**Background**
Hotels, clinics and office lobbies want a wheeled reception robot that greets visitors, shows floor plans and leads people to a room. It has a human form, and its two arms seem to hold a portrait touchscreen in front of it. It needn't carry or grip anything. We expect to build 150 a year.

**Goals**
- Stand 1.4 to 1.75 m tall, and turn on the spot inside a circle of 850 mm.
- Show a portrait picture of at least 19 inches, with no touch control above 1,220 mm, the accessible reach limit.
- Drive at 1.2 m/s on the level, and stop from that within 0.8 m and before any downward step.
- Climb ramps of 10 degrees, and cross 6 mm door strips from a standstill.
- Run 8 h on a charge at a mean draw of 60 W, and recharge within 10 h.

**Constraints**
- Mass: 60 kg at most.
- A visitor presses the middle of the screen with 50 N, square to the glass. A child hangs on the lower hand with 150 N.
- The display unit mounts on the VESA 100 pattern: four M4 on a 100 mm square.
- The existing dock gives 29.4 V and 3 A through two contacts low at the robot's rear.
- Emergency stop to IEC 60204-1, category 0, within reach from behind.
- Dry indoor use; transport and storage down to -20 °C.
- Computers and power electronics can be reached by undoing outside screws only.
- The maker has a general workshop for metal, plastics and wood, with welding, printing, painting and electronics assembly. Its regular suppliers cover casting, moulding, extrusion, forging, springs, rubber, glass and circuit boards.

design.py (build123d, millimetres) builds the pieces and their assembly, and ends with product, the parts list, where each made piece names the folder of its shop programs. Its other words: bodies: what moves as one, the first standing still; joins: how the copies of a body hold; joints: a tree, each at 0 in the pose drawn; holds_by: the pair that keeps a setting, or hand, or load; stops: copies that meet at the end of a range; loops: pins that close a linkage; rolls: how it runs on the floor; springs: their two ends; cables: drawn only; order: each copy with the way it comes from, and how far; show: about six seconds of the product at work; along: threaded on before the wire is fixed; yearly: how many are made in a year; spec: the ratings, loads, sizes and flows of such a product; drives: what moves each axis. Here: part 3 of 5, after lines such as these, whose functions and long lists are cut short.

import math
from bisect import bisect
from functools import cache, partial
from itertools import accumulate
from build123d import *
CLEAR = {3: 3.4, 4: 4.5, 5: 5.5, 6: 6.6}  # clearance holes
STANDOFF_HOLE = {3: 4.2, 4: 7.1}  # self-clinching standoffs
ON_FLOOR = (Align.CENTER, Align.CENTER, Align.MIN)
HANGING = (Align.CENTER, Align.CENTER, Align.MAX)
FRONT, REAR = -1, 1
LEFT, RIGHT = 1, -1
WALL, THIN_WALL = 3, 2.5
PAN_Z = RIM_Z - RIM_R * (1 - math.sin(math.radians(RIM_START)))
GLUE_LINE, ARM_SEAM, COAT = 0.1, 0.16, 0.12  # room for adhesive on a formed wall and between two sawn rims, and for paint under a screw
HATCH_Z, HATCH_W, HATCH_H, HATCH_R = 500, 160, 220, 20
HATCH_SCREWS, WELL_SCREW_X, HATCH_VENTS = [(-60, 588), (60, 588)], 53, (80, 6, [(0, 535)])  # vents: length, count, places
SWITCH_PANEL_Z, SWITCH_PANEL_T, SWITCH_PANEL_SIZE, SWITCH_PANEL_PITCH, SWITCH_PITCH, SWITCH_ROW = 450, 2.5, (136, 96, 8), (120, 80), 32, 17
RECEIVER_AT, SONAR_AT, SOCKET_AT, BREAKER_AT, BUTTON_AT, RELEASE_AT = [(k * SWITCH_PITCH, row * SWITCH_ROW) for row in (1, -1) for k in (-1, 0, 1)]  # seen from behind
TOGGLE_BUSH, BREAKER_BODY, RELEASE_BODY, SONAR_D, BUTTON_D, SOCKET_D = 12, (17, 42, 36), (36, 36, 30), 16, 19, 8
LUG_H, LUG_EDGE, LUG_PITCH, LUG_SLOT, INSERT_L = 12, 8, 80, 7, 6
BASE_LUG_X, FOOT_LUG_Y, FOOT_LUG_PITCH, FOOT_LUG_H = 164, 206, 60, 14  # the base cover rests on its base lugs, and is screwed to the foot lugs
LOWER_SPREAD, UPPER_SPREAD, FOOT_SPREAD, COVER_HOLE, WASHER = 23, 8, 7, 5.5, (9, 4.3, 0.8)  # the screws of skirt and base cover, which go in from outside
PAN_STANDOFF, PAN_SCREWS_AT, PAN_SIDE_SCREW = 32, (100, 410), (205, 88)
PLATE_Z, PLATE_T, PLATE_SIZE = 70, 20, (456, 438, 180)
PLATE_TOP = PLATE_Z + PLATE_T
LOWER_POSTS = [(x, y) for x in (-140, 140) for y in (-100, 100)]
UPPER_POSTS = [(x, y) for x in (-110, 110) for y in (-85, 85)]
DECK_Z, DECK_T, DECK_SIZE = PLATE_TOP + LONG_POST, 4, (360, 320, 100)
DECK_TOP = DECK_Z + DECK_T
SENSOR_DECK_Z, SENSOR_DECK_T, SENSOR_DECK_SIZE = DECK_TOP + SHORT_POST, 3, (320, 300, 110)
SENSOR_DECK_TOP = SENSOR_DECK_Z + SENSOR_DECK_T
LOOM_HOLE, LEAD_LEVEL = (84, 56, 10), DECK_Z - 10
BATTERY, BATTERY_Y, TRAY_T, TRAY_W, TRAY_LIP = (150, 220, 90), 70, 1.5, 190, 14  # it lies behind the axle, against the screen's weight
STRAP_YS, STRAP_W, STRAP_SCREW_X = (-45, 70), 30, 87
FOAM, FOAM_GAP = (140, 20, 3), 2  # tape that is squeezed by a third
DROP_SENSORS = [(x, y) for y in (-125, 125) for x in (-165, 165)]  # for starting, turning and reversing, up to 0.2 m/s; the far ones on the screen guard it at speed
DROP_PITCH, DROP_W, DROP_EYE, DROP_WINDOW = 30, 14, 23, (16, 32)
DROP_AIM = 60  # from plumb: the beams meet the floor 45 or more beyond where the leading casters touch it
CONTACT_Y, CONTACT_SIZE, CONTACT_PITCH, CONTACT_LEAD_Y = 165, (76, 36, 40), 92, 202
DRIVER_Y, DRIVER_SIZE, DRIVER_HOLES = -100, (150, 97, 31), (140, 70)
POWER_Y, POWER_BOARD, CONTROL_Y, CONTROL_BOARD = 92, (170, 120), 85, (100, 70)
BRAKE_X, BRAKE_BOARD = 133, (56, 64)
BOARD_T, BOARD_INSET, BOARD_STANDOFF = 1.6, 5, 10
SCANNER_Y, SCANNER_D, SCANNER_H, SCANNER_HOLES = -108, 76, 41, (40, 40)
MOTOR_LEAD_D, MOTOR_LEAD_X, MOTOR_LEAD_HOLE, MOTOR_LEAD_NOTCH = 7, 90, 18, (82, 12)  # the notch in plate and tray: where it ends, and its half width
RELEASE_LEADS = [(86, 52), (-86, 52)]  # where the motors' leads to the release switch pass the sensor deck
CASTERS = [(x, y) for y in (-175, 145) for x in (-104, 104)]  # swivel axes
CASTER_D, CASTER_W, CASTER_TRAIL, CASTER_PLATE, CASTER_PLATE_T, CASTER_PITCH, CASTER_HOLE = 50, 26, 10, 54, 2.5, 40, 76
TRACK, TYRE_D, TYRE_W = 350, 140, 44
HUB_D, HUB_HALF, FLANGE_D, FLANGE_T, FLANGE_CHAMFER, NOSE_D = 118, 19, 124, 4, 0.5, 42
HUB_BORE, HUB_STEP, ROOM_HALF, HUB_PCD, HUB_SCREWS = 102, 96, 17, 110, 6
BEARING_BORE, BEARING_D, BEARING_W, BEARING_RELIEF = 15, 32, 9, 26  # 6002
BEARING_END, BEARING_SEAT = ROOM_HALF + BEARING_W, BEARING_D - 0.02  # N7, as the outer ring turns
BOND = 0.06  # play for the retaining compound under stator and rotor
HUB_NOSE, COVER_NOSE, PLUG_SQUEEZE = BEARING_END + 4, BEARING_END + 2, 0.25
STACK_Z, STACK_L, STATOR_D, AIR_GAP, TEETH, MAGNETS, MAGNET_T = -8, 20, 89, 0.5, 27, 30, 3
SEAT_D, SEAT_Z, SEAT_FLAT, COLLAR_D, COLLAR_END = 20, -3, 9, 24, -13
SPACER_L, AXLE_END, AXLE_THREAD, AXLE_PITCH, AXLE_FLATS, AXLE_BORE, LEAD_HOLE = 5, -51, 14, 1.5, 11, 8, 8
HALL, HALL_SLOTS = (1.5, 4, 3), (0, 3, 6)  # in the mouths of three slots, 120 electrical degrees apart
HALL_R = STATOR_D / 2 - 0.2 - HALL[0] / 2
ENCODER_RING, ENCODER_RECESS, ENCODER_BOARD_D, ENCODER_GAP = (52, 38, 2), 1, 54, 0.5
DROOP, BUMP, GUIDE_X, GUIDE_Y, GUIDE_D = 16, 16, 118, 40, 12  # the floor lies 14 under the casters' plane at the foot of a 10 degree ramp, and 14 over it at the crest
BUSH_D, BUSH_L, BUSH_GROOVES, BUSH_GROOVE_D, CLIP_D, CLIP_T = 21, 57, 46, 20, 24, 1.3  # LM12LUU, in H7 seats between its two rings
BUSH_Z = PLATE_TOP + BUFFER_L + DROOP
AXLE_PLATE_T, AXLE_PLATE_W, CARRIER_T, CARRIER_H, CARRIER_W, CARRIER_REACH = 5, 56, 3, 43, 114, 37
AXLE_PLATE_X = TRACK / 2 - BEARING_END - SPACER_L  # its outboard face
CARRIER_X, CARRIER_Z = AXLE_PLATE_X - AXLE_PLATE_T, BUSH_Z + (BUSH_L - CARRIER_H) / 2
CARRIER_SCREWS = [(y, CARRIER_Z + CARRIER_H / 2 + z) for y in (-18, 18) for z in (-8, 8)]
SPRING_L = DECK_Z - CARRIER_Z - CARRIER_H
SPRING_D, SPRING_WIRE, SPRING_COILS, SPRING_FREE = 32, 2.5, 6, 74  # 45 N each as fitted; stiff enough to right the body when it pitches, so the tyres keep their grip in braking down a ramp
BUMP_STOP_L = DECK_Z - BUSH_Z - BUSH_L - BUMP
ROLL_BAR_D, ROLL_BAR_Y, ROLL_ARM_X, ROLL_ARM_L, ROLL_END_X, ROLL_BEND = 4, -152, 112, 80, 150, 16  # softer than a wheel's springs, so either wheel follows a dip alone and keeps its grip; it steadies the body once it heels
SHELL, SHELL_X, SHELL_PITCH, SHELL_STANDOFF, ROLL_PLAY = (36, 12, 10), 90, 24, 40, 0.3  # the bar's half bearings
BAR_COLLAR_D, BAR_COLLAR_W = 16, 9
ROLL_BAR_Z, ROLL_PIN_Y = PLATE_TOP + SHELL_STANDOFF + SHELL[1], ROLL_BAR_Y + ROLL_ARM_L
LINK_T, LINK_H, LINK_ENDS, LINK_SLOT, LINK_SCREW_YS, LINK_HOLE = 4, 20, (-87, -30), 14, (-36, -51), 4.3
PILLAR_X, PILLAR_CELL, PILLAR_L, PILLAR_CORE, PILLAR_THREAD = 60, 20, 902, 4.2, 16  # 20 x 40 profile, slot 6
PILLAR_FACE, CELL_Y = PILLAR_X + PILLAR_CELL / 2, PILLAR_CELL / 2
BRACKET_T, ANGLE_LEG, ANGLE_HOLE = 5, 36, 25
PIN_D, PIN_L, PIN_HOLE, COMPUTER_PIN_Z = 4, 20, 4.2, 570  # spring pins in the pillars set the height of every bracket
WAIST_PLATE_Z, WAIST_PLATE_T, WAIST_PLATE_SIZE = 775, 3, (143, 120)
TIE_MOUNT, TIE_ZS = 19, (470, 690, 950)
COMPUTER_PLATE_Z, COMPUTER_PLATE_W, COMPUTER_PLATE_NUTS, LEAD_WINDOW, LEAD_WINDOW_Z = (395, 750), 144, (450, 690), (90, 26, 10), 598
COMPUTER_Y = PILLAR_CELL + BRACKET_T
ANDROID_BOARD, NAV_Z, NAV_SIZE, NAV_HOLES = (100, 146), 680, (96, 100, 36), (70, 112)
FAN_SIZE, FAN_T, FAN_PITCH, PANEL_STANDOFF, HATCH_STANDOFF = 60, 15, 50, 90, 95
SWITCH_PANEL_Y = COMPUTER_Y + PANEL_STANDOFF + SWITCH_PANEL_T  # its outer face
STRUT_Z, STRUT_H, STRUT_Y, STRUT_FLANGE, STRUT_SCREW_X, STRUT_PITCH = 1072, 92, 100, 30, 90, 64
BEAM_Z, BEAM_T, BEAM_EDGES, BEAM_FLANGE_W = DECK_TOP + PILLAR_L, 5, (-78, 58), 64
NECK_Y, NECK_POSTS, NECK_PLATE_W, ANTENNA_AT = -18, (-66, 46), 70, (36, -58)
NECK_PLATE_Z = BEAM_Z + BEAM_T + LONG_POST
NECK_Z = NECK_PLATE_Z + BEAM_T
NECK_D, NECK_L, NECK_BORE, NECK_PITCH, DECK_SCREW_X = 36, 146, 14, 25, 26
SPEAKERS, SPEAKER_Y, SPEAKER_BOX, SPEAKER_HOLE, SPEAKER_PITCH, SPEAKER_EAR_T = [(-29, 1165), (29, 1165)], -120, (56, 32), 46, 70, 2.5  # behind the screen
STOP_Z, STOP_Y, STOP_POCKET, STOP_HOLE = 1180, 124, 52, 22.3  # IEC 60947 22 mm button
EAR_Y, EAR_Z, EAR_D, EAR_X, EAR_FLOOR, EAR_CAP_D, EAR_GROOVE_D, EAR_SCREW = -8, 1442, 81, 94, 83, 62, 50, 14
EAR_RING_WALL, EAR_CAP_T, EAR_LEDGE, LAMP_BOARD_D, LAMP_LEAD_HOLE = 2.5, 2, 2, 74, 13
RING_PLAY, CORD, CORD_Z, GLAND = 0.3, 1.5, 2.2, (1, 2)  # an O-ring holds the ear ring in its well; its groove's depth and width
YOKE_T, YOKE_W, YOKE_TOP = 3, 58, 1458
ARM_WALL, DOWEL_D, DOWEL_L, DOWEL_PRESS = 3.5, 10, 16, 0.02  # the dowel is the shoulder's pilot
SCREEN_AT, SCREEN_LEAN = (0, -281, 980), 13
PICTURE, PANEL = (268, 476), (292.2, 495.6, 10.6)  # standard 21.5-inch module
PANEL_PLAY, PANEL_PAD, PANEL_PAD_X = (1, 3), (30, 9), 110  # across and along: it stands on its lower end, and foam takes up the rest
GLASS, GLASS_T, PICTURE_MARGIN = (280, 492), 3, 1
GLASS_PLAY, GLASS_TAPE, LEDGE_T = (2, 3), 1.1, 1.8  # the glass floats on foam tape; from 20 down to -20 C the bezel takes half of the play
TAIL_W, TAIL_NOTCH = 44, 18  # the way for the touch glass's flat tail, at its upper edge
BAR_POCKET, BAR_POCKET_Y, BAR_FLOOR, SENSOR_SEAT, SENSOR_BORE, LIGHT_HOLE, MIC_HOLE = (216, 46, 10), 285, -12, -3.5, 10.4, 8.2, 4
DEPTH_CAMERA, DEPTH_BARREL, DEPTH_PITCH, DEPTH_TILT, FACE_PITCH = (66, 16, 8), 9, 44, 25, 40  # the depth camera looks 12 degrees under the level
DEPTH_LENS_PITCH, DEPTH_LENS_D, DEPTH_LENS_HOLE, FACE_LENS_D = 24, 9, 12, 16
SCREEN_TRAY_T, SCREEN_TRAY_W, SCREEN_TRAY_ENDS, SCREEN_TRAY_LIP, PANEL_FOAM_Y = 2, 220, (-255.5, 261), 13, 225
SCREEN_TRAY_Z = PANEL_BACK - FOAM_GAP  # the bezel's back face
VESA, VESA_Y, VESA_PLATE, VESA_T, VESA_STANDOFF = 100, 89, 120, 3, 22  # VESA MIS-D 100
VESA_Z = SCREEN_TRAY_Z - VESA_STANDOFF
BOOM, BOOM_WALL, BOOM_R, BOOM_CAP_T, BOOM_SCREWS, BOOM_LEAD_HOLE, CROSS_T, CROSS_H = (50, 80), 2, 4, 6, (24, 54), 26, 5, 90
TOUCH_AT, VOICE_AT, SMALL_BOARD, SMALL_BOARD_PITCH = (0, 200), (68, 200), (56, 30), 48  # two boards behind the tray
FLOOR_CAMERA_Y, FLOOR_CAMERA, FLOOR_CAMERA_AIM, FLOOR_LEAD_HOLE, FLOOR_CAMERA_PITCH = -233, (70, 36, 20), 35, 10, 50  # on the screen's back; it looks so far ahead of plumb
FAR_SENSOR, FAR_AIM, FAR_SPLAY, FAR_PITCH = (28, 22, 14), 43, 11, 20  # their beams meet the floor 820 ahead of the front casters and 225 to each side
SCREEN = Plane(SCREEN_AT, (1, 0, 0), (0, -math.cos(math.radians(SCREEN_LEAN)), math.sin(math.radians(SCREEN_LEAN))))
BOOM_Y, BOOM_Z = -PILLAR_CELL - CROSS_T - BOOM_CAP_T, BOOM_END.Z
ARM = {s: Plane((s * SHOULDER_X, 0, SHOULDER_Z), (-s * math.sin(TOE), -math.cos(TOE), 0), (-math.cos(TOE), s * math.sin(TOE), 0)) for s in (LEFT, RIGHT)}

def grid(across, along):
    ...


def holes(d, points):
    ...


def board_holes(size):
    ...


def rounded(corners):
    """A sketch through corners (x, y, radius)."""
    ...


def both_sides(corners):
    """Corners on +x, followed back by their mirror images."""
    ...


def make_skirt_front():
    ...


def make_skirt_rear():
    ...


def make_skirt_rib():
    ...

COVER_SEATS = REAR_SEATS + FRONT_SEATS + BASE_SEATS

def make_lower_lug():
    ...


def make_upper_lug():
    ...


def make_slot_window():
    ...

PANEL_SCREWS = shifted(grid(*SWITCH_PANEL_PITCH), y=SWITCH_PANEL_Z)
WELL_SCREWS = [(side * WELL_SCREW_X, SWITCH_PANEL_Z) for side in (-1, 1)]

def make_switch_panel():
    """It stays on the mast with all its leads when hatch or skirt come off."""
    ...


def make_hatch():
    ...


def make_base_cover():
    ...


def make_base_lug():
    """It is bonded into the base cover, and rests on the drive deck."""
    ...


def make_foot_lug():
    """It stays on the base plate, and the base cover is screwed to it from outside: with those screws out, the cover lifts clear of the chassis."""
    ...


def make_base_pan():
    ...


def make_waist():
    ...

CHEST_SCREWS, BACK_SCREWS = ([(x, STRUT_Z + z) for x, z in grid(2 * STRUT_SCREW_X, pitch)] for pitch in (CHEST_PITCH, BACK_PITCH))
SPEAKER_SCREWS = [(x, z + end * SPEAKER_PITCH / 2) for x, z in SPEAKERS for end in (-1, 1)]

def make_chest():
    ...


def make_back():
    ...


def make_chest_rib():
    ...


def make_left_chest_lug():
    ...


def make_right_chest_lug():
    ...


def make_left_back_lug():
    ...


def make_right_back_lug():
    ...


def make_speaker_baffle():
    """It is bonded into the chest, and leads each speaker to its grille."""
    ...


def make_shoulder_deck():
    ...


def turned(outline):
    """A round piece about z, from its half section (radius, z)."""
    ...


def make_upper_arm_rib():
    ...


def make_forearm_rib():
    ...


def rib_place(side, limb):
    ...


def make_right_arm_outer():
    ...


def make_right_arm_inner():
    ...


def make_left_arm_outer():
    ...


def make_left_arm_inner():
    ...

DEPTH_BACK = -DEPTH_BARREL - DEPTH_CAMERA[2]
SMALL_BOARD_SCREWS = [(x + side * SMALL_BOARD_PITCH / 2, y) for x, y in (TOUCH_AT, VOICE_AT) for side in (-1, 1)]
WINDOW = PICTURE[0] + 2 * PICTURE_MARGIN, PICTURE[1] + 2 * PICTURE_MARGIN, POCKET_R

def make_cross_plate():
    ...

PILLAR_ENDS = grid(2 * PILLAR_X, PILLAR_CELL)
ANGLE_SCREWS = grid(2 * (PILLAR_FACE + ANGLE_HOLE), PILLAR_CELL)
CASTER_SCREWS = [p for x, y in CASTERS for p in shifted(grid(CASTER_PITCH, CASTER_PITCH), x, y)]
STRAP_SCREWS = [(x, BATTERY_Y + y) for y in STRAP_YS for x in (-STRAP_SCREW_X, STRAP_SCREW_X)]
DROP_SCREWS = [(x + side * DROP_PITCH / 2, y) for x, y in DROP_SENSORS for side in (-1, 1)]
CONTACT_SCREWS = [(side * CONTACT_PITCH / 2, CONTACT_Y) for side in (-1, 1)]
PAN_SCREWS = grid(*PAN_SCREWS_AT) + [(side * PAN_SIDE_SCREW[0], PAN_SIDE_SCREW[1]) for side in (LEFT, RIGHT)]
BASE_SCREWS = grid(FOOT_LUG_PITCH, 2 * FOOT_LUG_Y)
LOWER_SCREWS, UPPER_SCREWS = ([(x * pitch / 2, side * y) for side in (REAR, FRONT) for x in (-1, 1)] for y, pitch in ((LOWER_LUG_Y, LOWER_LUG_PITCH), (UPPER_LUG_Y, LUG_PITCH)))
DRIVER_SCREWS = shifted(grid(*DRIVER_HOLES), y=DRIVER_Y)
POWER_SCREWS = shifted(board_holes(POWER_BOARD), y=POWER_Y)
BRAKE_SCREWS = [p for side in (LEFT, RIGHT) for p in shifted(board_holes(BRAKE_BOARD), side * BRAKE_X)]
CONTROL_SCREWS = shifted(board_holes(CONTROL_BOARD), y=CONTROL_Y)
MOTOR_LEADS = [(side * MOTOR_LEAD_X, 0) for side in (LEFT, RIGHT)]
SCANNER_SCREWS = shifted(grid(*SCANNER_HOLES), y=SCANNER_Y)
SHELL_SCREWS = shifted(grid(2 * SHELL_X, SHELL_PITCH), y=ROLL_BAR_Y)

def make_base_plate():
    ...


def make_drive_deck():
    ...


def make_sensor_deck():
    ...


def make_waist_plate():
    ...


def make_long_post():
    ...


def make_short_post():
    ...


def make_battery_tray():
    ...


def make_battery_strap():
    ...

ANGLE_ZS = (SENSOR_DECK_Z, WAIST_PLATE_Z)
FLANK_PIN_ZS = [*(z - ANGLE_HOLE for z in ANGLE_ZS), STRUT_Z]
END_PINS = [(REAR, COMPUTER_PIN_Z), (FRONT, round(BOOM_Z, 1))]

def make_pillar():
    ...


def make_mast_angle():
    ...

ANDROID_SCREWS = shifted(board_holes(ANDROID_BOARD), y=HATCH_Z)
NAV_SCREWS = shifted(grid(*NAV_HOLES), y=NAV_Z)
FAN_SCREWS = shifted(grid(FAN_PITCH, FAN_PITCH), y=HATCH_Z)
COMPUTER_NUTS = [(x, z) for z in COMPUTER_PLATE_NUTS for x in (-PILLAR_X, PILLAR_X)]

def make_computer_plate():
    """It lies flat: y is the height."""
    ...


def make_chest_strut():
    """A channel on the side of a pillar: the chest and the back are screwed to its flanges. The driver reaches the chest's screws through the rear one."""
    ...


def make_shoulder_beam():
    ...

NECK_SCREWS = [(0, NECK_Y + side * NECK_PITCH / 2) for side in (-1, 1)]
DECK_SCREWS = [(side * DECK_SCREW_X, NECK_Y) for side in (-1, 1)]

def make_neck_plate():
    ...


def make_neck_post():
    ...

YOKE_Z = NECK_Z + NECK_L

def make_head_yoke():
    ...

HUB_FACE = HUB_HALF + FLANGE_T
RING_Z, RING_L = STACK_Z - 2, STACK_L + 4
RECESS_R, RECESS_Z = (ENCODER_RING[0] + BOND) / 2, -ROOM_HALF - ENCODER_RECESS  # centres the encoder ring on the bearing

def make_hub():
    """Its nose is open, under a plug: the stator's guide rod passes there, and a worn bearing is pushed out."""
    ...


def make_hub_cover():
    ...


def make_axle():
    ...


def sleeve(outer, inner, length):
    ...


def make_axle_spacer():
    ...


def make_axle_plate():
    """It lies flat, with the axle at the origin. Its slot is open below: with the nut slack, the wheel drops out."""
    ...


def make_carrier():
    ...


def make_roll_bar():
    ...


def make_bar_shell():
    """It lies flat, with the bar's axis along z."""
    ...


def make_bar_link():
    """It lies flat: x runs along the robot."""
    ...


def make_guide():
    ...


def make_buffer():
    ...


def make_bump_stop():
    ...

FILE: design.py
def make_spring():
    return sleeve(SPRING_D, SPRING_D - 2 * SPRING_WIRE, SPRING_L)


# ---------------------------------------------------------------- circuit boards

def bare_board(size):
    with BuildPart() as board:
        with BuildSketch():
            RectangleRounded(*size, 3)
            add(holes(3.2, board_holes(size)), mode=Mode.SUBTRACT)
        extrude(amount=BOARD_T)
    return board.part


def make_power_board():
    return bare_board(POWER_BOARD)


def make_brake_board():
    return bare_board(BRAKE_BOARD)


def make_controller():
    return bare_board(CONTROL_BOARD)


def make_lamp_board():
    with BuildPart() as board:
        Cylinder(LAMP_BOARD_D / 2, BOARD_T, align=ON_FLOOR)
        with GridLocations(2 * EAR_SCREW, 0, 2, 1):
            Hole(1.6)
    return board.part


# ---------------------------------------------------------------- bought units

def hall_places():
    return [Rot(0, 0, (slot + 0.5) * 360 / TEETH) * Pos(HALL_R, 0, STACK_Z) for slot in HALL_SLOTS]


def make_stator_core():
    r = STATOR_D / 2
    with BuildPart() as core:
        with BuildSketch(Plane.XY.offset(STACK_Z)):
            Circle(r)
            Circle(r - 2.5, mode=Mode.SUBTRACT)
            with PolarLocations(r, TEETH, 180 / TEETH):
                Rectangle(8, 2, mode=Mode.SUBTRACT)
            with PolarLocations(r - 9.5, TEETH):
                Rectangle(16, 3.6)
            Circle(r - 16.5)
            Circle(r - 22, mode=Mode.SUBTRACT)
        extrude(amount=STACK_L)
        with BuildSketch(Plane.XY.offset(SEAT_Z)):
            Circle(r - 22)
            Circle((SEAT_D + BOND) / 2, mode=Mode.SUBTRACT)
        extrude(amount=12)
        with Locations((0, SEAT_FLAT + 1, SEAT_Z + 1)):
            Box(10, 2, 11, align=ON_FLOOR)
        with Locations(*hall_places()):
            Box(HALL[0], HALL[1] + 0.2, HALL[2], align=ON_FLOOR, mode=Mode.SUBTRACT)
            with Locations((HALL[0] / 2, 0)):
                Box(HALL[0], HALL[1] + 0.2, HALL[2], align=ON_FLOOR, mode=Mode.SUBTRACT)
    return core.part


def make_hall_sensor():
    with BuildPart() as sensor:
        Box(*HALL, align=ON_FLOOR)
    return sensor.part


def make_stator_winding():
    r = STATOR_D / 2
    with BuildPart() as winding:
        with BuildSketch(Plane.XY.offset(STACK_Z - 4)):
            Circle(r - 3)
            Circle(r - 16, mode=Mode.SUBTRACT)
            with PolarLocations(r - 7, TEETH, 180 / TEETH):
                Rectangle(14, 1, mode=Mode.SUBTRACT)
        extrude(amount=STACK_L + 8)
        with BuildSketch(Plane.XY.offset(STACK_Z)), PolarLocations(r - 9.5, TEETH):
            Rectangle(16, 3.6)
        extrude(amount=STACK_L, mode=Mode.SUBTRACT)
    return winding.part


def make_rotor():
    r = STATOR_D / 2 + AIR_GAP
    with BuildPart() as rotor:
        with BuildSketch(Plane.XY.offset(STACK_Z)):
            Circle(r + MAGNET_T)
            Circle(r, mode=Mode.SUBTRACT)
            with PolarLocations(r + MAGNET_T / 2, MAGNETS):
                Rectangle(2 * MAGNET_T, 0.8, mode=Mode.SUBTRACT)
        extrude(amount=STACK_L)
        with Locations((0, 0, RING_Z)):
            add(sleeve(HUB_BORE - BOND, 2 * (r + MAGNET_T), RING_L))
    return rotor.part


def make_encoder_ring():
    return sleeve(*ENCODER_RING)


def make_encoder_board():
    """It is centred on the axle's step and bonded against the collar, so turned faces alone set its gap to the ring."""
    with BuildPart() as board:
        add(sleeve(ENCODER_BOARD_D, SEAT_D + BOND, BOARD_T))
        with Locations((-(ENCODER_RING[0] + ENCODER_RING[1]) / 4, 0)):
            Box(5, 5, COLLAR_END - BOARD_T - RECESS_Z - ENCODER_RING[2] - ENCODER_GAP, align=HANGING)  # the reader
    return board.part


def make_hub_plug():
    r = BEARING_RELIEF / 2 + PLUG_SQUEEZE
    return turned([(0, 1), (r + 1, 1), (r + 1.5, 0), (r, 0), (r, -2.4), (r - 0.6, -3), (r - 2, -3), (r - 2, 0), (0, 0)])


def make_tyre():
    r, w, bead = TYRE_D / 2, TYRE_W / 2, FLANGE_D / 2 + 0.5
    with BuildPart() as tyre:
        with BuildSketch(Plane.XZ):
            half = [(HUB_D / 2, HUB_HALF, 0), (bead, HUB_HALF, 0), (bead, w, 0), (r, w, 7)]
            add(rounded(half + [(x, -z, k) for x, z, k in half[::-1]]))
        revolve(axis=Axis.Z)
    return tyre.part


def make_inner_ring():
    return sleeve(20.4, BEARING_BORE, BEARING_W)


def make_outer_ring():
    return sleeve(BEARING_D, 20.5, BEARING_W)


CLIP_ZS = ((BUSH_L - BUSH_GROOVES) / 2, (BUSH_L + BUSH_GROOVES) / 2 - CLIP_T)


def make_ball_bushing():
    with BuildPart() as bushing:
        add(sleeve(BUSH_D, GUIDE_D + 0.04, BUSH_L))  # its balls touch the guide
        chamfer(bushing.edges().filter_by(GeomType.CIRCLE).group_by(SortBy.RADIUS)[-1], 0.5)
        with Locations(*[(0, 0, z) for z in CLIP_ZS]):
            add(sleeve(CLIP_D, BUSH_GROOVE_D, CLIP_T), mode=Mode.SUBTRACT)
    return bushing.part


def make_retaining_ring():
    with BuildPart() as clip:
        add(sleeve(CLIP_D, BUSH_GROOVE_D, CLIP_T - 0.1))
        Box(CLIP_D, 3, 2 * CLIP_T, align=(Align.MAX, Align.CENTER, Align.CENTER), mode=Mode.SUBTRACT)
    return clip.part


def make_lead_bushing(hole, length):
    r = hole / 2
    return turned([(r - 1.2, -length), (r, -length), (r, 0), (r + 1.5, 0), (r + 1.5, 1.5), (r - 0.5, 1.5), (r - 1.2, 0.8)])


def make_edging(width, height, radius, depth):
    """Edge strip, laid round the inside of an opening."""
    with BuildPart() as strip:
        with BuildSketch():
            RectangleRounded(width, height, radius)
        extrude(amount=-depth)
        with BuildSketch():
            RectangleRounded(width + 4, height + 4, radius + 2)
        extrude(amount=1)
        with BuildSketch():
            RectangleRounded(width - 2, height - 2, radius - 1)
        extrude(amount=depth, both=True, mode=Mode.SUBTRACT)
    return strip.part


def make_tie_mount():
    with BuildPart() as mount:
        Box(TIE_MOUNT, TIE_MOUNT, 1.5, align=ON_FLOOR)
        Box(9, 9, 4.5, align=ON_FLOOR)
        with Locations((0, 0, 1.5)):
            Box(9, 4, 1.8, align=ON_FLOOR, mode=Mode.SUBTRACT)
    return mount.part


def make_foam_strip():
    with BuildPart() as strip:
        Box(*FOAM, align=ON_FLOOR)
    return strip.part


def make_panel_pad():
    """As it is squeezed."""
    with BuildPart() as pad:
        Box(*PANEL_PAD, PANEL_PLAY[1], align=ON_FLOOR)
    return pad.part


def make_collar_half():
    """Its two screws are left off."""
    with BuildPart() as half:
        add(sleeve(BAR_COLLAR_D, ROLL_BAR_D, BAR_COLLAR_W))
        split(bisect_by=Plane.ZX)
    return half.part


def make_ear_o_ring():
    with BuildPart() as o_ring:
        Torus(EAR_D / 2 - GLAND[0] + CORD / 2, CORD / 2)
    return o_ring.part


FORK_TOP = PLATE_Z - CASTER_PLATE_T - 8


def make_caster_plate():
    with BuildPart() as plate:
        with BuildSketch(Plane.XY.offset(PLATE_Z)):
            RectangleRounded(CASTER_PLATE, CASTER_PLATE, 6)
            add(holes(CLEAR[5], grid(CASTER_PITCH, CASTER_PITCH)), mode=Mode.SUBTRACT)
        extrude(amount=-CASTER_PLATE_T)
        with Locations((0, 0, FORK_TOP + 0.1)):
            Cylinder(18, 8, align=ON_FLOOR)  # ball race
            Cylinder(5, 3.2, align=HANGING)  # king pin
        with Locations((0, 0, FORK_TOP - 3.1)):
            Cylinder(8, 2, align=HANGING)
    return plate.part


def make_caster_fork():
    r, w = CASTER_D / 2, CASTER_W / 2
    with BuildPart() as fork:
        with BuildSketch(Plane.YZ):
            add(rounded([(-16, FORK_TOP, 0), (CASTER_TRAIL - 6, r - 6, 6), (CASTER_TRAIL + 8, r - 6, 6), (16, FORK_TOP, 0)]))
        extrude(amount=w + 3, both=True)
        with Locations((0, 0, FORK_TOP - 3)):
            Box(CASTER_W + 1, 80, 60, align=HANGING, mode=Mode.SUBTRACT)
        with Locations((0, 0, FORK_TOP)):
            Hole(5.05, 3)
        with Locations((0, CASTER_TRAIL, r)):
            Cylinder(3, CASTER_W + 4, rotation=(0, 90, 0))
    return fork.part


def make_caster_wheel():
    with BuildPart() as wheel:
        Cylinder(CASTER_D / 2, CASTER_W)
        fillet(wheel.edges().filter_by(GeomType.CIRCLE), 5)
        Hole(3.05)
    return wheel.part


def make_battery():
    with BuildPart() as pack:
        Box(*BATTERY, align=ON_FLOOR)
        fillet(pack.edges(), 3)
    return pack.part


def make_driver():
    length, width, height = DRIVER_SIZE
    with BuildPart() as driver:
        Box(length, width, 3, align=ON_FLOOR)
        Box(length - 20, width, height, align=ON_FLOOR)
        with Locations((0, -12, height)), GridLocations(10, 0, 12, 1):
            Box(6, width - 24, 8, align=HANGING, mode=Mode.SUBTRACT)
        with GridLocations(*DRIVER_HOLES, 2, 2):
            Hole(CLEAR[4] / 2)
    return driver.part


def make_scanner():
    r = SCANNER_D / 2
    with BuildPart() as scanner:
        add(turned([(0, 0), (r, 0), (r, 20), (r - 4, 21), (r - 2, 22), (r - 2, SCANNER_H - 3), (r - 5, SCANNER_H), (0, SCANNER_H)]))
        with Locations(Plane.XY.reverse()), GridLocations(*SCANNER_HOLES, 2, 2):
            Hole(1.5, 7)
    return scanner.part


def make_drop_sensor():
    y, drop = DROP_W / 2, DROP_W / 4 * math.tan(math.radians(DROP_AIM))
    with BuildPart() as sensor:
        Box(DROP_PITCH + 8, DROP_W, 2, align=HANGING)
        with BuildSketch(Plane.YZ):
            Polygon((-y, 0), (-y, drop - DROP_EYE), (0, -drop - DROP_EYE), (y, -drop - DROP_EYE), (y, 0), align=None)  # its eye is in the slanted face
        extrude(amount=DROP_PITCH / 2 - 5, both=True)
        with GridLocations(DROP_PITCH, 0, 2, 1):
            Hole(CLEAR[3] / 2)
    return sensor.part


def make_contact_block():
    length, width, height = CONTACT_SIZE
    with BuildPart() as block:
        Box(CONTACT_PITCH + 12, width, 4, align=HANGING)
        Box(length, width, height - 2, align=HANGING)
        with GridLocations(length / 2, 0, 2, 1):
            Box(24, width - 6, height, align=HANGING)  # the two poles
        with GridLocations(CONTACT_PITCH, 0, 2, 1):
            Hole(CLEAR[4] / 2)
    return block.part


def make_android_board():
    with BuildPart() as board:
        add(bare_board(ANDROID_BOARD))
        with Locations((0, 0, BOARD_T)):
            Box(40, 40, 12, align=ON_FLOOR)
            with GridLocations(19, ANDROID_BOARD[1] - 14, 4, 2):
                Box(15, 14, 10, align=ON_FLOOR)  # sockets
        with Locations((0, 0, BOARD_T + 12)), GridLocations(6, 0, 6, 1):
            Box(3.5, 40, 9, align=HANGING, mode=Mode.SUBTRACT)
    return board.part


def make_nav_computer():
    width, length, height = NAV_SIZE
    with BuildPart() as box:
        Box(width, NAV_HOLES[1] + 10, 2, align=ON_FLOOR)
        Box(width, length, height, align=ON_FLOOR)
        with Locations((0, 0, height)), GridLocations(9, 0, 10, 1):
            Box(5, length, 6, align=HANGING, mode=Mode.SUBTRACT)
        with GridLocations(*NAV_HOLES, 2, 2):
            Hole(CLEAR[4] / 2)
    return box.part


def make_fan():
    with BuildPart() as fan:
        with BuildSketch():
            RectangleRounded(FAN_SIZE, FAN_SIZE, 4)
            Circle(FAN_SIZE / 2 - 2, mode=Mode.SUBTRACT)
            Circle(13)
            with PolarLocations(20, 7):
                Rectangle(18, 1.5)
            add(holes(CLEAR[4], grid(FAN_PITCH, FAN_PITCH)), mode=Mode.SUBTRACT)
        extrude(amount=FAN_T)
    return fan.part


def make_speaker():
    """A driver in a sealed box, with its cone sunk in the front."""
    (size, depth), r = SPEAKER_BOX, SPEAKER_HOLE / 2 - 1
    with BuildPart() as speaker:
        with BuildSketch():
            RectangleRounded(size, size, 5)
        extrude(amount=-depth)
        with BuildSketch():
            SlotCenterToCenter(SPEAKER_PITCH, 10, rotation=90)
        extrude(amount=-SPEAKER_EAR_T)
        with GridLocations(0, SPEAKER_PITCH, 1, 2):
            Hole(CLEAR[3] / 2)
        add(turned([(0, 0), (0, -5), (8, -8), (r, 0)]), mode=Mode.SUBTRACT)
    return speaker.part


def make_antenna():
    return turned([(0, -5), (3, -5), (3, 0), (5, 0), (5, 25), (3.5, 85), (0, 85)])


def make_stop_button():
    return turned([(0, -42), (11, -42), (11, 0), (14.5, 0), (14.5, 10), (20, 12), (20, 19), (15, 24), (0, 26)])


def make_power_button():
    return turned([(0, -32), (BUTTON_D / 2, -32), (BUTTON_D / 2, 0), (11, 0), (10, 2), (8, 2), (8, 1.5), (0, 1.5)])


def make_toggle(body):
    with BuildPart() as toggle:
        add(turned([(0, -SWITCH_PANEL_T), (TOGGLE_BUSH / 2, -SWITCH_PANEL_T), (TOGGLE_BUSH / 2, 6), (2, 6), (2.5, 16), (0, 17)]))
        with Locations((0, 0, -SWITCH_PANEL_T)):
            Box(*body, align=HANGING)
    return toggle.part


def make_sonar():
    r = SONAR_D / 2
    return turned([(0, -22), (r, -22), (r, 0), (r + 2, 0), (r + 1.5, 2), (r - 1, 2), (r - 1, 1.5), (0, 1.5)])


def make_panel_housing():
    return turned([(0, -13), (3.25, -13), (3.25, -8), (4, -8), (4, 0), (5, 0), (5, 2), (0, 2)])


def make_charging_socket():
    with BuildPart() as socket:
        add(make_panel_housing())
        with Locations((0, 0, 2)):
            Hole(2.85, 10)
    return socket.part


def make_light_sensor():
    return turned([(0, -9), (5, -9), (5, SENSOR_SEAT), (4, SENSOR_SEAT), (4, -2), (2.5, -0.8), (0, -0.5)])


def make_microphone():
    with BuildPart() as capsule:
        Cylinder(4.85, 4.5, align=HANGING)
    return capsule.part


def make_depth_camera():
    with BuildPart() as camera:
        with GridLocations(DEPTH_LENS_PITCH, 0, 3, 1):
            Cylinder(DEPTH_LENS_D / 2, DEPTH_BARREL, align=HANGING)
        with Locations((0, 0, -DEPTH_BARREL)):
            Box(*DEPTH_CAMERA, align=HANGING)
        with Locations(Plane.XY.offset(DEPTH_BACK).reverse()), GridLocations(DEPTH_PITCH, 0, 2, 1):
            Hole(1.5, 6)
    return camera.part


def make_face_camera():
    """Its lens lies in a ring that stands in the bezel's recess."""
    r, top = FACE_LENS_D / 2, -BAR_FLOOR - 0.5
    with BuildPart() as camera:
        Box(FACE_PITCH + 6, 22, BOARD_T, align=HANGING)
        add(turned([(0, 0), (r, 0), (r, top - 0.5), (r - 0.5, top), (r - 2, top), (r - 3, top - 2), (0, top - 2)]))
        with Locations((0, 0, top - 6)):
            Sphere(5.5)
        with GridLocations(FACE_PITCH, 0, 2, 1):
            Hole(1.2)
    return camera.part


def wedge_housing(size, aim, pitch):
    """Its lenses are in the slanted lower face."""
    width, length, height = size
    lean = height * math.tan(math.radians(aim - SCREEN_LEAN))
    with BuildPart() as housing:
        with BuildSketch(Plane.YZ):
            add(rounded([(lean - length / 2, 0, 0), (-length / 2, -height, 2), (length / 2, -height, 6), (length / 2, 0, 0)]))
        extrude(amount=width / 2, both=True)
        with GridLocations(pitch, 0, 2, 1):
            Hole(1.5, 7)
    return housing.part


def make_floor_camera():
    return wedge_housing(FLOOR_CAMERA, FLOOR_CAMERA_AIM, FLOOR_CAMERA_PITCH)


def make_far_sensor():
    return wedge_housing(FAR_SENSOR, FAR_AIM, FAR_PITCH)


def make_glass_tape():
    with BuildPart() as tape:
        with BuildSketch():
            RectangleRounded(*GLASS, 2)
            RectangleRounded(*WINDOW, mode=Mode.SUBTRACT)
            Rectangle(TAIL_W, GLASS[1], align=(Align.CENTER, Align.MIN), mode=Mode.SUBTRACT)
        extrude(amount=GLASS_TAPE)
    return tape.part


def make_small_board():
    with BuildPart() as board:
        with BuildSketch():
            RectangleRounded(*SMALL_BOARD, 3)
            with GridLocations(SMALL_BOARD_PITCH, 0, 2, 1):
                Circle(1.6, mode=Mode.SUBTRACT)
        extrude(amount=-BOARD_T)
        Box(10, 10, 1.2, align=ON_FLOOR)
        with GridLocations(0, SMALL_BOARD[1] - 6, 1, 2):
            Box(32, 6, 5, align=ON_FLOOR)  # sockets
    return board.part


def make_panel():
    with BuildPart() as panel:
        Box(*PANEL, align=HANGING)
    return panel.part


def make_touch_glass():
    with BuildPart() as glass:
        with BuildSketch():
            RectangleRounded(*GLASS, 2)
        extrude(amount=-GLASS_T)
    return glass.part


# ---------------------------------------------------------------- fasteners

def make_cap_screw(d, length):
    head = {3: 5.5, 4: 7, 5: 8.5, 6: 10}[d]
    with BuildPart() as screw:
        add(turned([(0, -length), (d / 2, -length), (d / 2, 0), (head / 2, 0), (head / 2, d), (0, d)]))
        with BuildSketch(Plane.XY.offset(d)):
            RegularPolygon(0.4 * d, 6, major_radius=False)
        extrude(amount=-0.55 * d, mode=Mode.SUBTRACT)
    return screw.part


def make_button_screw(d, length):
    head = {3: 5.7, 4: 7.6, 5: 9.5, 6: 10.5}[d]
    with BuildPart() as screw:
        add(turned([(0, -length), (d / 2, -length), (d / 2, 0), (head / 2, 0), (head / 2, 0.1 * d), (0.4 * d, 0.55 * d), (0, 0.55 * d)]))
        with BuildSketch(Plane.XY.offset(0.55 * d)):
            RegularPolygon(0.3 * d, 6, major_radius=False)
        extrude(amount=-0.33 * d, mode=Mode.SUBTRACT)
    return screw.part


def make_tapping_screw(d, length):
    return turned([(0, -length), (d / 2, 0.8 * d - length), (d / 2, 0), (0.95 * d, 0), (0.95 * d, 0.48 * d), (0.62 * d, 0.83 * d), (0, 0.83 * d)])


def make_nut(d, flats, height):
    with BuildPart() as nut:
        with BuildSketch():
            RegularPolygon(flats / 2, 6, major_radius=False)
            Circle(d / 2, mode=Mode.SUBTRACT)
        extrude(amount=height)
    return nut.part


def make_lock_nut():
    """M5, with a nylon insert."""
    with BuildPart() as nut:
        add(make_nut(5, 8, 4.7))
        add(sleeve(7, 5, 6.2))
    return nut.part


def make_hex_standoff(length):
    """Thread M4 in its top, and a stud under its foot."""
    with BuildPart() as standoff:
        with BuildSketch():
            RegularPolygon(3.5, 6, major_radius=False)
        extrude(amount=length)
        Cylinder(2, 6, align=HANGING)
        with Locations((0, 0, length)):
            Hole(2, 10)
    return standoff.part


def make_insert(d, length):
    with BuildPart() as insert:
        Cylinder(d / 2 + 0.5, length, align=HANGING)
        Hole(d / 2)
    return insert.part


def make_dowel():
    with BuildPart() as dowel:
        Cylinder(DOWEL_D / 2, DOWEL_L, align=ON_FLOOR)
        chamfer(dowel.edges().filter_by(GeomType.CIRCLE), 1)
    return dowel.part


def make_spring_pin():
    with BuildPart() as pin:
        add(sleeve(PIN_D, PIN_D - 1.6, PIN_L))
        chamfer(pin.edges().filter_by(GeomType.CIRCLE).group_by(SortBy.RADIUS)[-1], 0.4)
    return pin.part


def make_slot_nut():
    """A sprung ball in its back keeps it where it is put in the slot; the ball is not drawn"""
    with BuildPart() as nut:
        with BuildSketch(Plane.XZ):
            add(rounded(both_sides([(2.9, -0.5, 0), (2.9, -1.8, 0), (5.2, -1.8, 0), (5.2, -3.1, 0), (3, -5.3, 0)])))
        extrude(amount=5, both=True)
        Hole(2.5)
    return nut.part


# ---------------------------------------------------------------- assembly

UP, DOWN = (0, 0, 1), (0, 0, -1)


def on(point, normal=UP):
    """The place at a point whose z is the normal; on an upright face y is up."""
    across = Vector(UP).cross(Vector(normal))
    return Plane(point, across if across.length > 1e-6 else (1, 0, 0), normal).location


def level(points, z, normal=UP):
    return [on((x, y, z), normal) for x, y in points]


def upright(points, y, side):
    return [on((x, y, z), (0, side, 0)) for x, z in points]


def on_screen(points, z, normal=DOWN):
    return [SCREEN.location * at for at in level(points, z, normal)]


def flanks(points, x):
    """Places (y, z) on the left and on the right, that far from the middle, looking out."""
    return [on((side * x, y, z), (side, 0, 0)) for side in (LEFT, RIGHT) for y, z in points]


SIDES = [Rot(0, 0, 0), Rot(0, 0, 180)]  # left, right
WHEELS = [side * Location((TRACK / 2, 0, TYRE_D / 2), (0, 90, 0)) for side in SIDES]
GUIDE_AXES = [side * Pos(GUIDE_X, y) for side in SIDES for y in (-GUIDE_Y, GUIDE_Y)]
STRUTS = [Location((PILLAR_FACE, 0, STRUT_Z)), Location((-PILLAR_FACE, 0, STRUT_Z), (0, 180, 0))]
ANGLE_NUTS = [at for z in ANGLE_ZS for at in flanks([(-CELL_Y, z - ANGLE_HOLE), (CELL_Y, z - ANGLE_HOLE)], PILLAR_FACE)]
STRUT_NUTS = [at for z in (-1, 1) for at in flanks([(-CELL_Y, STRUT_Z + z * STRUT_PITCH / 2)], PILLAR_FACE)]
PLATE_NUTS = upright(COMPUTER_NUTS, PILLAR_CELL, REAR)
CROSS_NUTS = upright([(x, BOOM_Z + z * STRUT_PITCH / 2) for z in (-1, 1) for x in (-PILLAR_X, PILLAR_X)], -PILLAR_CELL, FRONT)
PINS = [at for z in FLANK_PIN_ZS for at in flanks([(0, z)], PILLAR_FACE)] + [at for side, z in END_PINS for at in upright([(PILLAR_X, z), (-PILLAR_X, z)], side * PILLAR_CELL, side)]
EARS = flanks([(EAR_Y, EAR_Z)], EAR_FLOOR)
PAN_FLOOR = PLATE_Z - PAN_STANDOFF - WALL
SWITCH_PANEL = on((0, SWITCH_PANEL_Y, SWITCH_PANEL_Z), (0, 1, 0))
STOP = on((0, STOP_Y, STOP_Z), (0, 1, 0))
FLIP = Rot(180, 0, 0)
DECK_BOARD_Z, SMALL_BOARD_Z = DECK_Z + BOARD_STANDOFF, SCREEN_TRAY_Z - BOARD_STANDOFF

if __name__ == "__main__":
    button = cache(make_button_screw)
    cap = cache(make_cap_screw)
    tapping = cache(make_tapping_screw)
    cover_screws = [seat.offset(COAT).location for seat in COVER_SEATS]
    copied = lambda places, piece: [at * piece for at in places]
    assembly = Compound(children=[
        Pos(0, 0, PLATE_Z) * make_base_plate(),  # Base plate-1
        *copied(level(CASTERS, 0), make_caster_plate()),  # Caster plate
        *copied(level(CASTERS, 0), make_caster_fork()),  # Caster fork
        *copied([Location((x, y + CASTER_TRAIL, CASTER_D / 2), (0, 90, 0)) for x, y in CASTERS], make_caster_wheel()),  # Caster wheel
        *copied(level(CASTER_SCREWS, PLATE_Z - CASTER_PLATE_T, DOWN), button(5, 12)),  # Caster screw
        *copied([Location((x, y, PLATE_Z), (0, 0, 180 * (y > 0))) for x, y in DROP_SENSORS], make_drop_sensor()),  # Drop sensor
        *copied(level(DROP_SCREWS, PLATE_Z - 2, DOWN), button(3, 6)),  # Drop sensor screw
        Pos(0, CONTACT_Y, PLATE_Z) * make_contact_block(),  # Charging contacts-1
        *copied(level(CONTACT_SCREWS, PLATE_Z - 4, DOWN), button(4, 8)),  # Contact screw
        Pos(0, BATTERY_Y, PLATE_TOP) * make_battery_tray(),  # Battery tray-1
        Pos(0, BATTERY_Y, PLATE_TOP + TRAY_T) * make_battery(),  # Battery-1
        *copied([Pos(0, BATTERY_Y + y, PLATE_TOP + TRAY_T) for y in STRAP_YS], make_battery_strap()),  # Battery strap
        *copied(level([(0, BATTERY_Y + y) for y in STRAP_YS], PLATE_TOP + TRAY_T + BATTERY[2] + FOAM_GAP, DOWN) + on_screen([(0, -PANEL_FOAM_Y), (0, PANEL_FOAM_Y)], SCREEN_TRAY_Z, UP), make_foam_strip()),  # Foam strip
        *copied(level(STRAP_SCREWS, PLATE_TOP + 2 * TRAY_T), button(5, 12)),  # Strap screw

        *copied(WHEELS, make_axle()),  # Axle
        *copied(WHEELS, make_stator_core()),  # Stator
        *copied(WHEELS, make_stator_winding()),  # Winding
        *copied([at * place for at in WHEELS for place in hall_places()], make_hall_sensor()),  # Hall sensor
        *copied([at * Pos(0, 0, COLLAR_END - BOARD_T) for at in WHEELS], make_encoder_board()),  # Encoder board
        *copied([at * Pos(0, 0, RECESS_Z) for at in WHEELS], make_encoder_ring()),  # Encoder ring
        *copied(WHEELS, make_rotor()),  # Magnet rotor
        *copied(WHEELS, make_hub()),  # Hub
        *copied(WHEELS, make_hub_cover()),  # Hub cover
        *copied([at * Pos(0, 0, HUB_NOSE) for at in WHEELS], make_hub_plug()),  # Hub plug
        *copied(WHEELS, make_tyre()),  # Tyre
        *copied([at * Pos(0, 0, z) for at in WHEELS for z in (ROOM_HALF, -BEARING_END)], make_inner_ring()),  # Bearing inner ring
        *copied([at * Pos(0, 0, z) for at in WHEELS for z in (ROOM_HALF, -BEARING_END)], make_outer_ring()),  # Bearing outer ring
        *copied([at * Rot(0, 0, 360 / HUB_SCREWS * k) * on((HUB_PCD / 2, 0, -HUB_FACE), DOWN) for at in WHEELS for k in range(HUB_SCREWS)], button(4, 12)),  # Hub screw
        *copied([at * Pos(0, 0, -BEARING_END - SPACER_L) for at in WHEELS], make_axle_spacer()),  # Axle spacer
        *copied([side * on((CARRIER_X, 0, TYRE_D / 2), (-1, 0, 0)) for side in SIDES], make_nut(AXLE_THREAD, 21, 12.8)),  # Axle nut
        *copied([side * on((CARRIER_X, 0, TYRE_D / 2), (1, 0, 0)) for side in SIDES], make_axle_plate()),  # Axle plate
        *copied([side * Pos(CARRIER_X, 0, CARRIER_Z) for side in SIDES], make_carrier()),  # Carrier
        *copied([side * on((AXLE_PLATE_X, y, z), (1, 0, 0)) for side in SIDES for y, z in CARRIER_SCREWS], button(5, 16)),  # Carrier screw

        *copied([side * on((CARRIER_X - CARRIER_T, y, z), (-1, 0, 0)) for side in SIDES for y, z in CARRIER_SCREWS], make_lock_nut()),  # Carrier nut
        *copied([at * Pos(0, 0, BUSH_Z) for at in GUIDE_AXES], make_ball_bushing()),  # Ball bushing
        *copied([at * Pos(0, 0, BUSH_Z + z) for z in CLIP_ZS for at in GUIDE_AXES], make_retaining_ring()),  # Retaining ring
        *copied([at * Pos(0, 0, PLATE_Z) for at in GUIDE_AXES], make_guide()),  # Guide
        *copied([at * Pos(0, 0, PLATE_TOP) for at in GUIDE_AXES], make_buffer()),  # Buffer
        *copied([at * Pos(0, 0, DECK_Z - BUMP_STOP_L) for at in GUIDE_AXES], make_bump_stop()),  # Bump stop
        *copied([at * Pos(0, 0, CARRIER_Z + CARRIER_H) for at in GUIDE_AXES], make_spring()),  # Spring
        Pos(0, ROLL_BAR_Y, ROLL_BAR_Z) * make_roll_bar(),  # Roll bar-1
        *copied(level(SHELL_SCREWS, PLATE_TOP), make_hex_standoff(SHELL_STANDOFF)),  # Bar standoff
        *copied([at * Rot(0, 0, turn) for turn in (180, 0) for at in flanks([(ROLL_BAR_Y, ROLL_BAR_Z)], SHELL_X)], make_bar_shell()),  # Bar shell
        *copied([at * Rot(0, 0, turn) for turn in (180, 0) for at in flanks([(ROLL_BAR_Y, ROLL_BAR_Z)], SHELL_X - SHELL[2] / 2 - ROLL_PLAY - BAR_COLLAR_W)], make_collar_half()),  # Collar half
        *copied(level(SHELL_SCREWS, ROLL_BAR_Z + SHELL[1]), button(4, 30)),  # Shell screw
        *copied([on((side * (CARRIER_X + LINK_T / 2), 0, ROLL_BAR_Z), (1, 0, 0)) for side in (LEFT, RIGHT)], make_bar_link()),  # Bar link
        *copied(flanks([(y, ROLL_BAR_Z) for y in LINK_SCREW_YS], CARRIER_X + LINK_T), button(4, 8)),  # Link screw

        *copied(level(LOWER_POSTS, PLATE_TOP) + level([(0, y) for y in NECK_POSTS], BEAM_Z + BEAM_T), make_long_post()),  # Long post
        *copied(level(UPPER_POSTS, DECK_TOP), make_short_post()),  # Short post
        *copied(level(LOWER_POSTS, PLATE_Z, DOWN), cap(6, 35)),  # Foot screw
        *copied(level(LOWER_POSTS, DECK_TOP) + level(UPPER_POSTS, DECK_Z, DOWN) + level(UPPER_POSTS, SENSOR_DECK_TOP), cap(6, 20)),  # Post screw
        Pos(0, 0, DECK_Z) * make_drive_deck(),  # Drive deck-1
        *copied(level(MOTOR_LEADS, DECK_TOP) + level(RELEASE_LEADS, SENSOR_DECK_TOP), make_lead_bushing(MOTOR_LEAD_HOLE, DECK_T + 1)),  # Deck bushing
        *copied([Pos(0, 0, z) for z in (DECK_TOP, SENSOR_DECK_TOP, WAIST_PLATE_Z + WAIST_PLATE_T)], make_edging(*LOOM_HOLE, DECK_T)),  # Loom edging
        Pos(0, DRIVER_Y, DECK_TOP) * make_driver(),  # Motor driver-1
        *copied(level(DRIVER_SCREWS, DECK_TOP + 3), button(4, 8)),  # Driver screw
        Pos(0, POWER_Y, DECK_BOARD_Z) * make_power_board(),  # Power board-1
        *copied([Pos(side * BRAKE_X, 0, DECK_BOARD_Z) for side in (LEFT, RIGHT)], make_brake_board()),  # Brake board
        Pos(0, 0, SENSOR_DECK_Z) * make_sensor_deck(),  # Sensor deck-1
        Pos(0, CONTROL_Y, SENSOR_DECK_Z + BOARD_STANDOFF) * make_controller(),  # Controller-1
        Pos(0, SCANNER_Y, SENSOR_DECK_TOP) * make_scanner(),  # Laser scanner-1
        *copied(level(SCANNER_SCREWS, SENSOR_DECK_Z, DOWN), button(3, 8)),  # Scanner screw
        *copied(level(POWER_SCREWS, DECK_Z) + level(CONTROL_SCREWS, SENSOR_DECK_Z) + upright(ANDROID_SCREWS, PILLAR_CELL, REAR), sleeve(STANDOFF_HOLE[3], 3, BOARD_STANDOFF)),  # Board standoff
        *copied(level(BRAKE_SCREWS, DECK_Z) + on_screen(SMALL_BOARD_SCREWS, SCREEN_TRAY_Z), sleeve(STANDOFF_HOLE[3], 3, BOARD_STANDOFF)),  # Board standoff
        *copied(level(POWER_SCREWS, DECK_BOARD_Z + BOARD_T) + level(CONTROL_SCREWS, SENSOR_DECK_Z + BOARD_STANDOFF + BOARD_T), button(3, 6)),  # Board screw
        *copied(upright(ANDROID_SCREWS, PILLAR_CELL + BOARD_STANDOFF + BOARD_T, REAR), button(3, 6)),  # Board screw
        *copied(level(BRAKE_SCREWS, DECK_BOARD_Z + BOARD_T) + on_screen(SMALL_BOARD_SCREWS, SMALL_BOARD_Z - BOARD_T), button(3, 6)),  # Board screw

        *copied([Pos(side * PILLAR_X, 0, DECK_TOP) for side in (LEFT, RIGHT)], make_pillar()),  # Pillar
        *copied(level(PILLAR_ENDS, DECK_Z, DOWN) + level(PILLAR_ENDS, BEAM_Z + BEAM_T), cap(5, 16)),  # Pillar screw
        *copied([at * FLIP for z in TIE_ZS for at in flanks([(0, z)], PILLAR_X - CELL_Y)], make_tie_mount()),  # Tie mount
        *copied(ANGLE_NUTS + PLATE_NUTS + STRUT_NUTS + CROSS_NUTS, make_slot_nut()),  # Slot nut
        *copied([at * Pos(0, 0, BRACKET_T - PIN_L) for at in PINS], make_spring_pin()),  # Mast pin
        *copied([side * Pos(PILLAR_FACE, 0, z) for z in ANGLE_ZS for side in SIDES], make_mast_angle()),  # Mast angle
        *copied([at * Pos(0, 0, BRACKET_T) for at in ANGLE_NUTS + PLATE_NUTS + STRUT_NUTS], button(5, 10)),  # Slot screw
        *copied(level(ANGLE_SCREWS, SENSOR_DECK_TOP), button(5, 8)),  # Angle screw
        *copied(level(ANGLE_SCREWS, WAIST_PLATE_Z + WAIST_PLATE_T + THIN_WALL), button(5, 12)),  # Waist screw
        on((0, PILLAR_CELL, 0), (0, 1, 0)) * make_computer_plate(),  # Computer plate-1
        on((0, COMPUTER_Y, LEAD_WINDOW_Z), (0, 1, 0)) * make_edging(*LEAD_WINDOW, BRACKET_T),  # Window edging-1
        on((0, PILLAR_CELL + BOARD_STANDOFF, HATCH_Z), (0, 1, 0)) * make_android_board(),  # Android computer-1
        on((0, COMPUTER_Y, NAV_Z), (0, 1, 0)) * make_nav_computer(),  # Navigation computer-1
        *copied(upright(NAV_SCREWS, COMPUTER_Y + 2, REAR), button(4, 8)),  # Computer screw
        on((0, PILLAR_CELL, HATCH_Z), (0, -1, 0)) * make_fan(),  # Fan-1
        *copied(upright(FAN_SCREWS, PILLAR_CELL - FAN_T, FRONT), button(4, 20)),  # Fan screw
        Pos(0, 0, WAIST_PLATE_Z) * make_waist_plate(),  # Waist plate-1
        *copied(STRUTS, make_chest_strut()),  # Chest strut
        *copied(upright(SPEAKERS, SPEAKER_Y, FRONT), make_speaker()),  # Speaker
        *copied(upright(SPEAKER_SCREWS, SPEAKER_Y + SPEAKER_EAR_T, REAR), tapping(2.9, 9.5)),  # Speaker screw
        on((0, -PILLAR_CELL, BOOM_Z), (0, -1, 0)) * make_cross_plate(),  # Cross plate-1
        *copied([at * Pos(0, 0, CROSS_T) for at in CROSS_NUTS], button(5, 10)),  # Cross plate screw
        Pos(0, 0, BEAM_Z) * make_shoulder_beam(),  # Shoulder beam-1
        Pos(*ANTENNA_AT, BEAM_Z + BEAM_T) * make_antenna(),  # Antenna-1
        Pos(0, 0, NECK_PLATE_Z) * make_neck_plate(),  # Neck plate-1
        *copied([at for z, normal in ((BEAM_Z, DOWN), (NECK_Z, UP)) for at in level([(0, y) for y in NECK_POSTS], z, normal)], button(6, 12)),  # Neck stand screw
        *copied([on((0, NECK_Y, NECK_PLATE_Z), DOWN), on((0, NECK_Y, YOKE_Z + YOKE_T))], make_lead_bushing(NECK_BORE, BEAM_T)),  # Neck bushing
        *copied([on((0, -PILLAR_CELL, BOOM_Z), (0, 1, 0)), on((0, NECK_Y / 2, BEAM_Z + BEAM_T)), *on_screen([(0, VESA_Y)], VESA_Z, UP)], make_lead_bushing(BOOM_LEAD_HOLE, CROSS_T)),  # Lead bushing
        Pos(0, NECK_Y, NECK_Z) * make_neck_post(),  # Neck post-1
        Pos(0, 0, YOKE_Z) * make_head_yoke(),  # Head yoke-1
        *copied([at * Pos(0, 0, -THIN_WALL - YOKE_T) * FLIP for at in EARS], make_lead_bushing(LAMP_LEAD_HOLE, YOKE_T)),  # Ear bushing
        *copied(level(NECK_SCREWS, NECK_PLATE_Z, DOWN) + level(NECK_SCREWS, YOKE_Z + YOKE_T), cap(4, 12)),  # Neck screw

        Location() * make_base_cover(),  # Base cover-1
        *copied(SIDES, make_base_lug()),  # Base lug
        *copied(SIDES, make_foot_lug()),  # Foot lug
        *copied(level(BASE_SCREWS, PLATE_TOP + FOOT_LUG_H), button(4, 20)),  # Base screw
        *copied(level(PAN_SCREWS, PLATE_Z, DOWN), make_hex_standoff(PAN_STANDOFF)),  # Pan standoff
        Pos(0, 0, PAN_FLOOR - PAN_Z) * make_base_pan(),  # Base pan-1
        *copied(level(PAN_SCREWS, PAN_FLOOR, DOWN), button(4, 10)),  # Pan screw
        Location() * make_skirt_front(),  # Skirt front-1
        Location() * make_skirt_rear(),  # Skirt rear-1
        *copied([side * Rot(90, 0, 0) for side in SIDES], make_skirt_rib()),  # Skirt rib
        *copied(SIDES, make_lower_lug()),  # Lower lug
        *copied(SIDES, make_upper_lug()),  # Upper lug
        *copied(level(LOWER_SCREWS, SENSOR_DECK_Z) + level(UPPER_SCREWS, WAIST_PLATE_Z), make_insert(4, INSERT_L)),  # Lug insert
        *copied([at * Pos(0, 0, -WALL - 0.3) for at in cover_screws] + upright(CHEST_SCREWS, -STRUT_Y, REAR), make_insert(4, INSERT_L)),  # Lug insert
        *copied(cover_screws, sleeve(*WASHER)),  # Cover washer
        *copied([at * Pos(0, 0, WASHER[2]) for at in cover_screws], button(4, 10)),  # Cover screw
        *copied(level(LOWER_SCREWS, SENSOR_DECK_TOP) + level(UPPER_SCREWS, WAIST_PLATE_Z + WAIST_PLATE_T), button(4, 8)),  # Skirt screw
        Location() * make_slot_window(),  # Slot window-1
        Location() * make_hatch(),  # Hatch-1
        *copied(upright(HATCH_SCREWS, COMPUTER_Y, REAR), make_hex_standoff(HATCH_STANDOFF)),  # Hatch standoff
        *copied(upright(HATCH_SCREWS, COMPUTER_Y + HATCH_STANDOFF + THIN_WALL + COAT, REAR) + upright(WELL_SCREWS, SWITCH_PANEL_Y + THIN_WALL + COAT, REAR), button(4, 8)),  # Hatch screw
        *copied(upright(PANEL_SCREWS, COMPUTER_Y, REAR), make_hex_standoff(PANEL_STANDOFF)),  # Panel standoff
        SWITCH_PANEL * make_switch_panel(),  # Switch panel-1
        *copied(upright(PANEL_SCREWS, SWITCH_PANEL_Y, REAR), button(4, 8)),  # Panel screw
        SWITCH_PANEL * Pos(*BUTTON_AT) * make_power_button(),  # Power button-1
        SWITCH_PANEL * Pos(*BUTTON_AT, -SWITCH_PANEL_T) * FLIP * make_nut(BUTTON_D, 22, 3),  # Power button nut-1
        SWITCH_PANEL * Pos(*SOCKET_AT) * make_charging_socket(),  # Charging socket-1
        SWITCH_PANEL * Pos(*RECEIVER_AT) * make_panel_housing(),  # Dock receiver-1
        *copied([SWITCH_PANEL * Pos(*at, -SWITCH_PANEL_T) * FLIP for at in (SOCKET_AT, RECEIVER_AT)], make_nut(SOCKET_D, 13, 4)),  # Panel nut
        SWITCH_PANEL * Pos(*BREAKER_AT) * make_toggle(BREAKER_BODY),  # Battery breaker-1
        SWITCH_PANEL * Pos(*RELEASE_AT) * make_toggle(RELEASE_BODY),  # Release switch-1
        *copied([SWITCH_PANEL * Pos(*at) for at in (BREAKER_AT, RELEASE_AT)], make_nut(TOGGLE_BUSH, 14, 2.5)),  # Toggle nut
        SWITCH_PANEL * Pos(*SONAR_AT) * make_sonar(),  # Rear sonar-1
        SWITCH_PANEL * Pos(*SONAR_AT, -SWITCH_PANEL_T) * FLIP * make_nut(SONAR_D, 19, 3),  # Sonar nut-1
        Location() * make_waist(),  # Waist-1
        Location() * make_chest(),  # Chest-1
        *copied([side * Rot(90, 0, 0) for side in SIDES], make_chest_rib()),  # Chest rib
        Location() * make_speaker_baffle(),  # Speaker baffle-1
        Location() * make_left_chest_lug(),  # Left chest lug-1
        Location() * make_right_chest_lug(),  # Right chest lug-1
        *copied(upright(CHEST_SCREWS, BRACKET_T - STRUT_Y, REAR), button(4, 12)),  # Chest screw
        Location() * make_back(),  # Back-1
        Location() * make_left_back_lug(),  # Left back lug-1
        Location() * make_right_back_lug(),  # Right back lug-1
        *copied(upright(BACK_SCREWS, STRUT_Y + WALL, REAR), button(4, 10)),  # Back screw
        STOP * make_stop_button(),  # Stop button-1
        STOP * Pos(0, 0, -WALL) * FLIP * make_nut(22, 27, 5),  # Stop button nut-1
        Location() * make_shoulder_deck(),  # Shoulder deck-1
        *copied(level(DECK_SCREWS, NECK_Z + THIN_WALL), button(4, 8)),  # Deck screw

        ARM[LEFT].location * make_left_arm_outer(),  # Left arm outer-1
        ARM[LEFT].location * make_left_arm_inner(),  # Left arm inner-1
        ARM[RIGHT].location * make_right_arm_outer(),  # Right arm outer-1
        ARM[RIGHT].location * make_right_arm_inner(),  # Right arm inner-1
        *copied([rib_place(side, 0) for side in (LEFT, RIGHT)], make_upper_arm_rib()),  # Upper arm rib
        *copied([rib_place(side, 1) for side in (LEFT, RIGHT)], make_forearm_rib()),  # Forearm rib
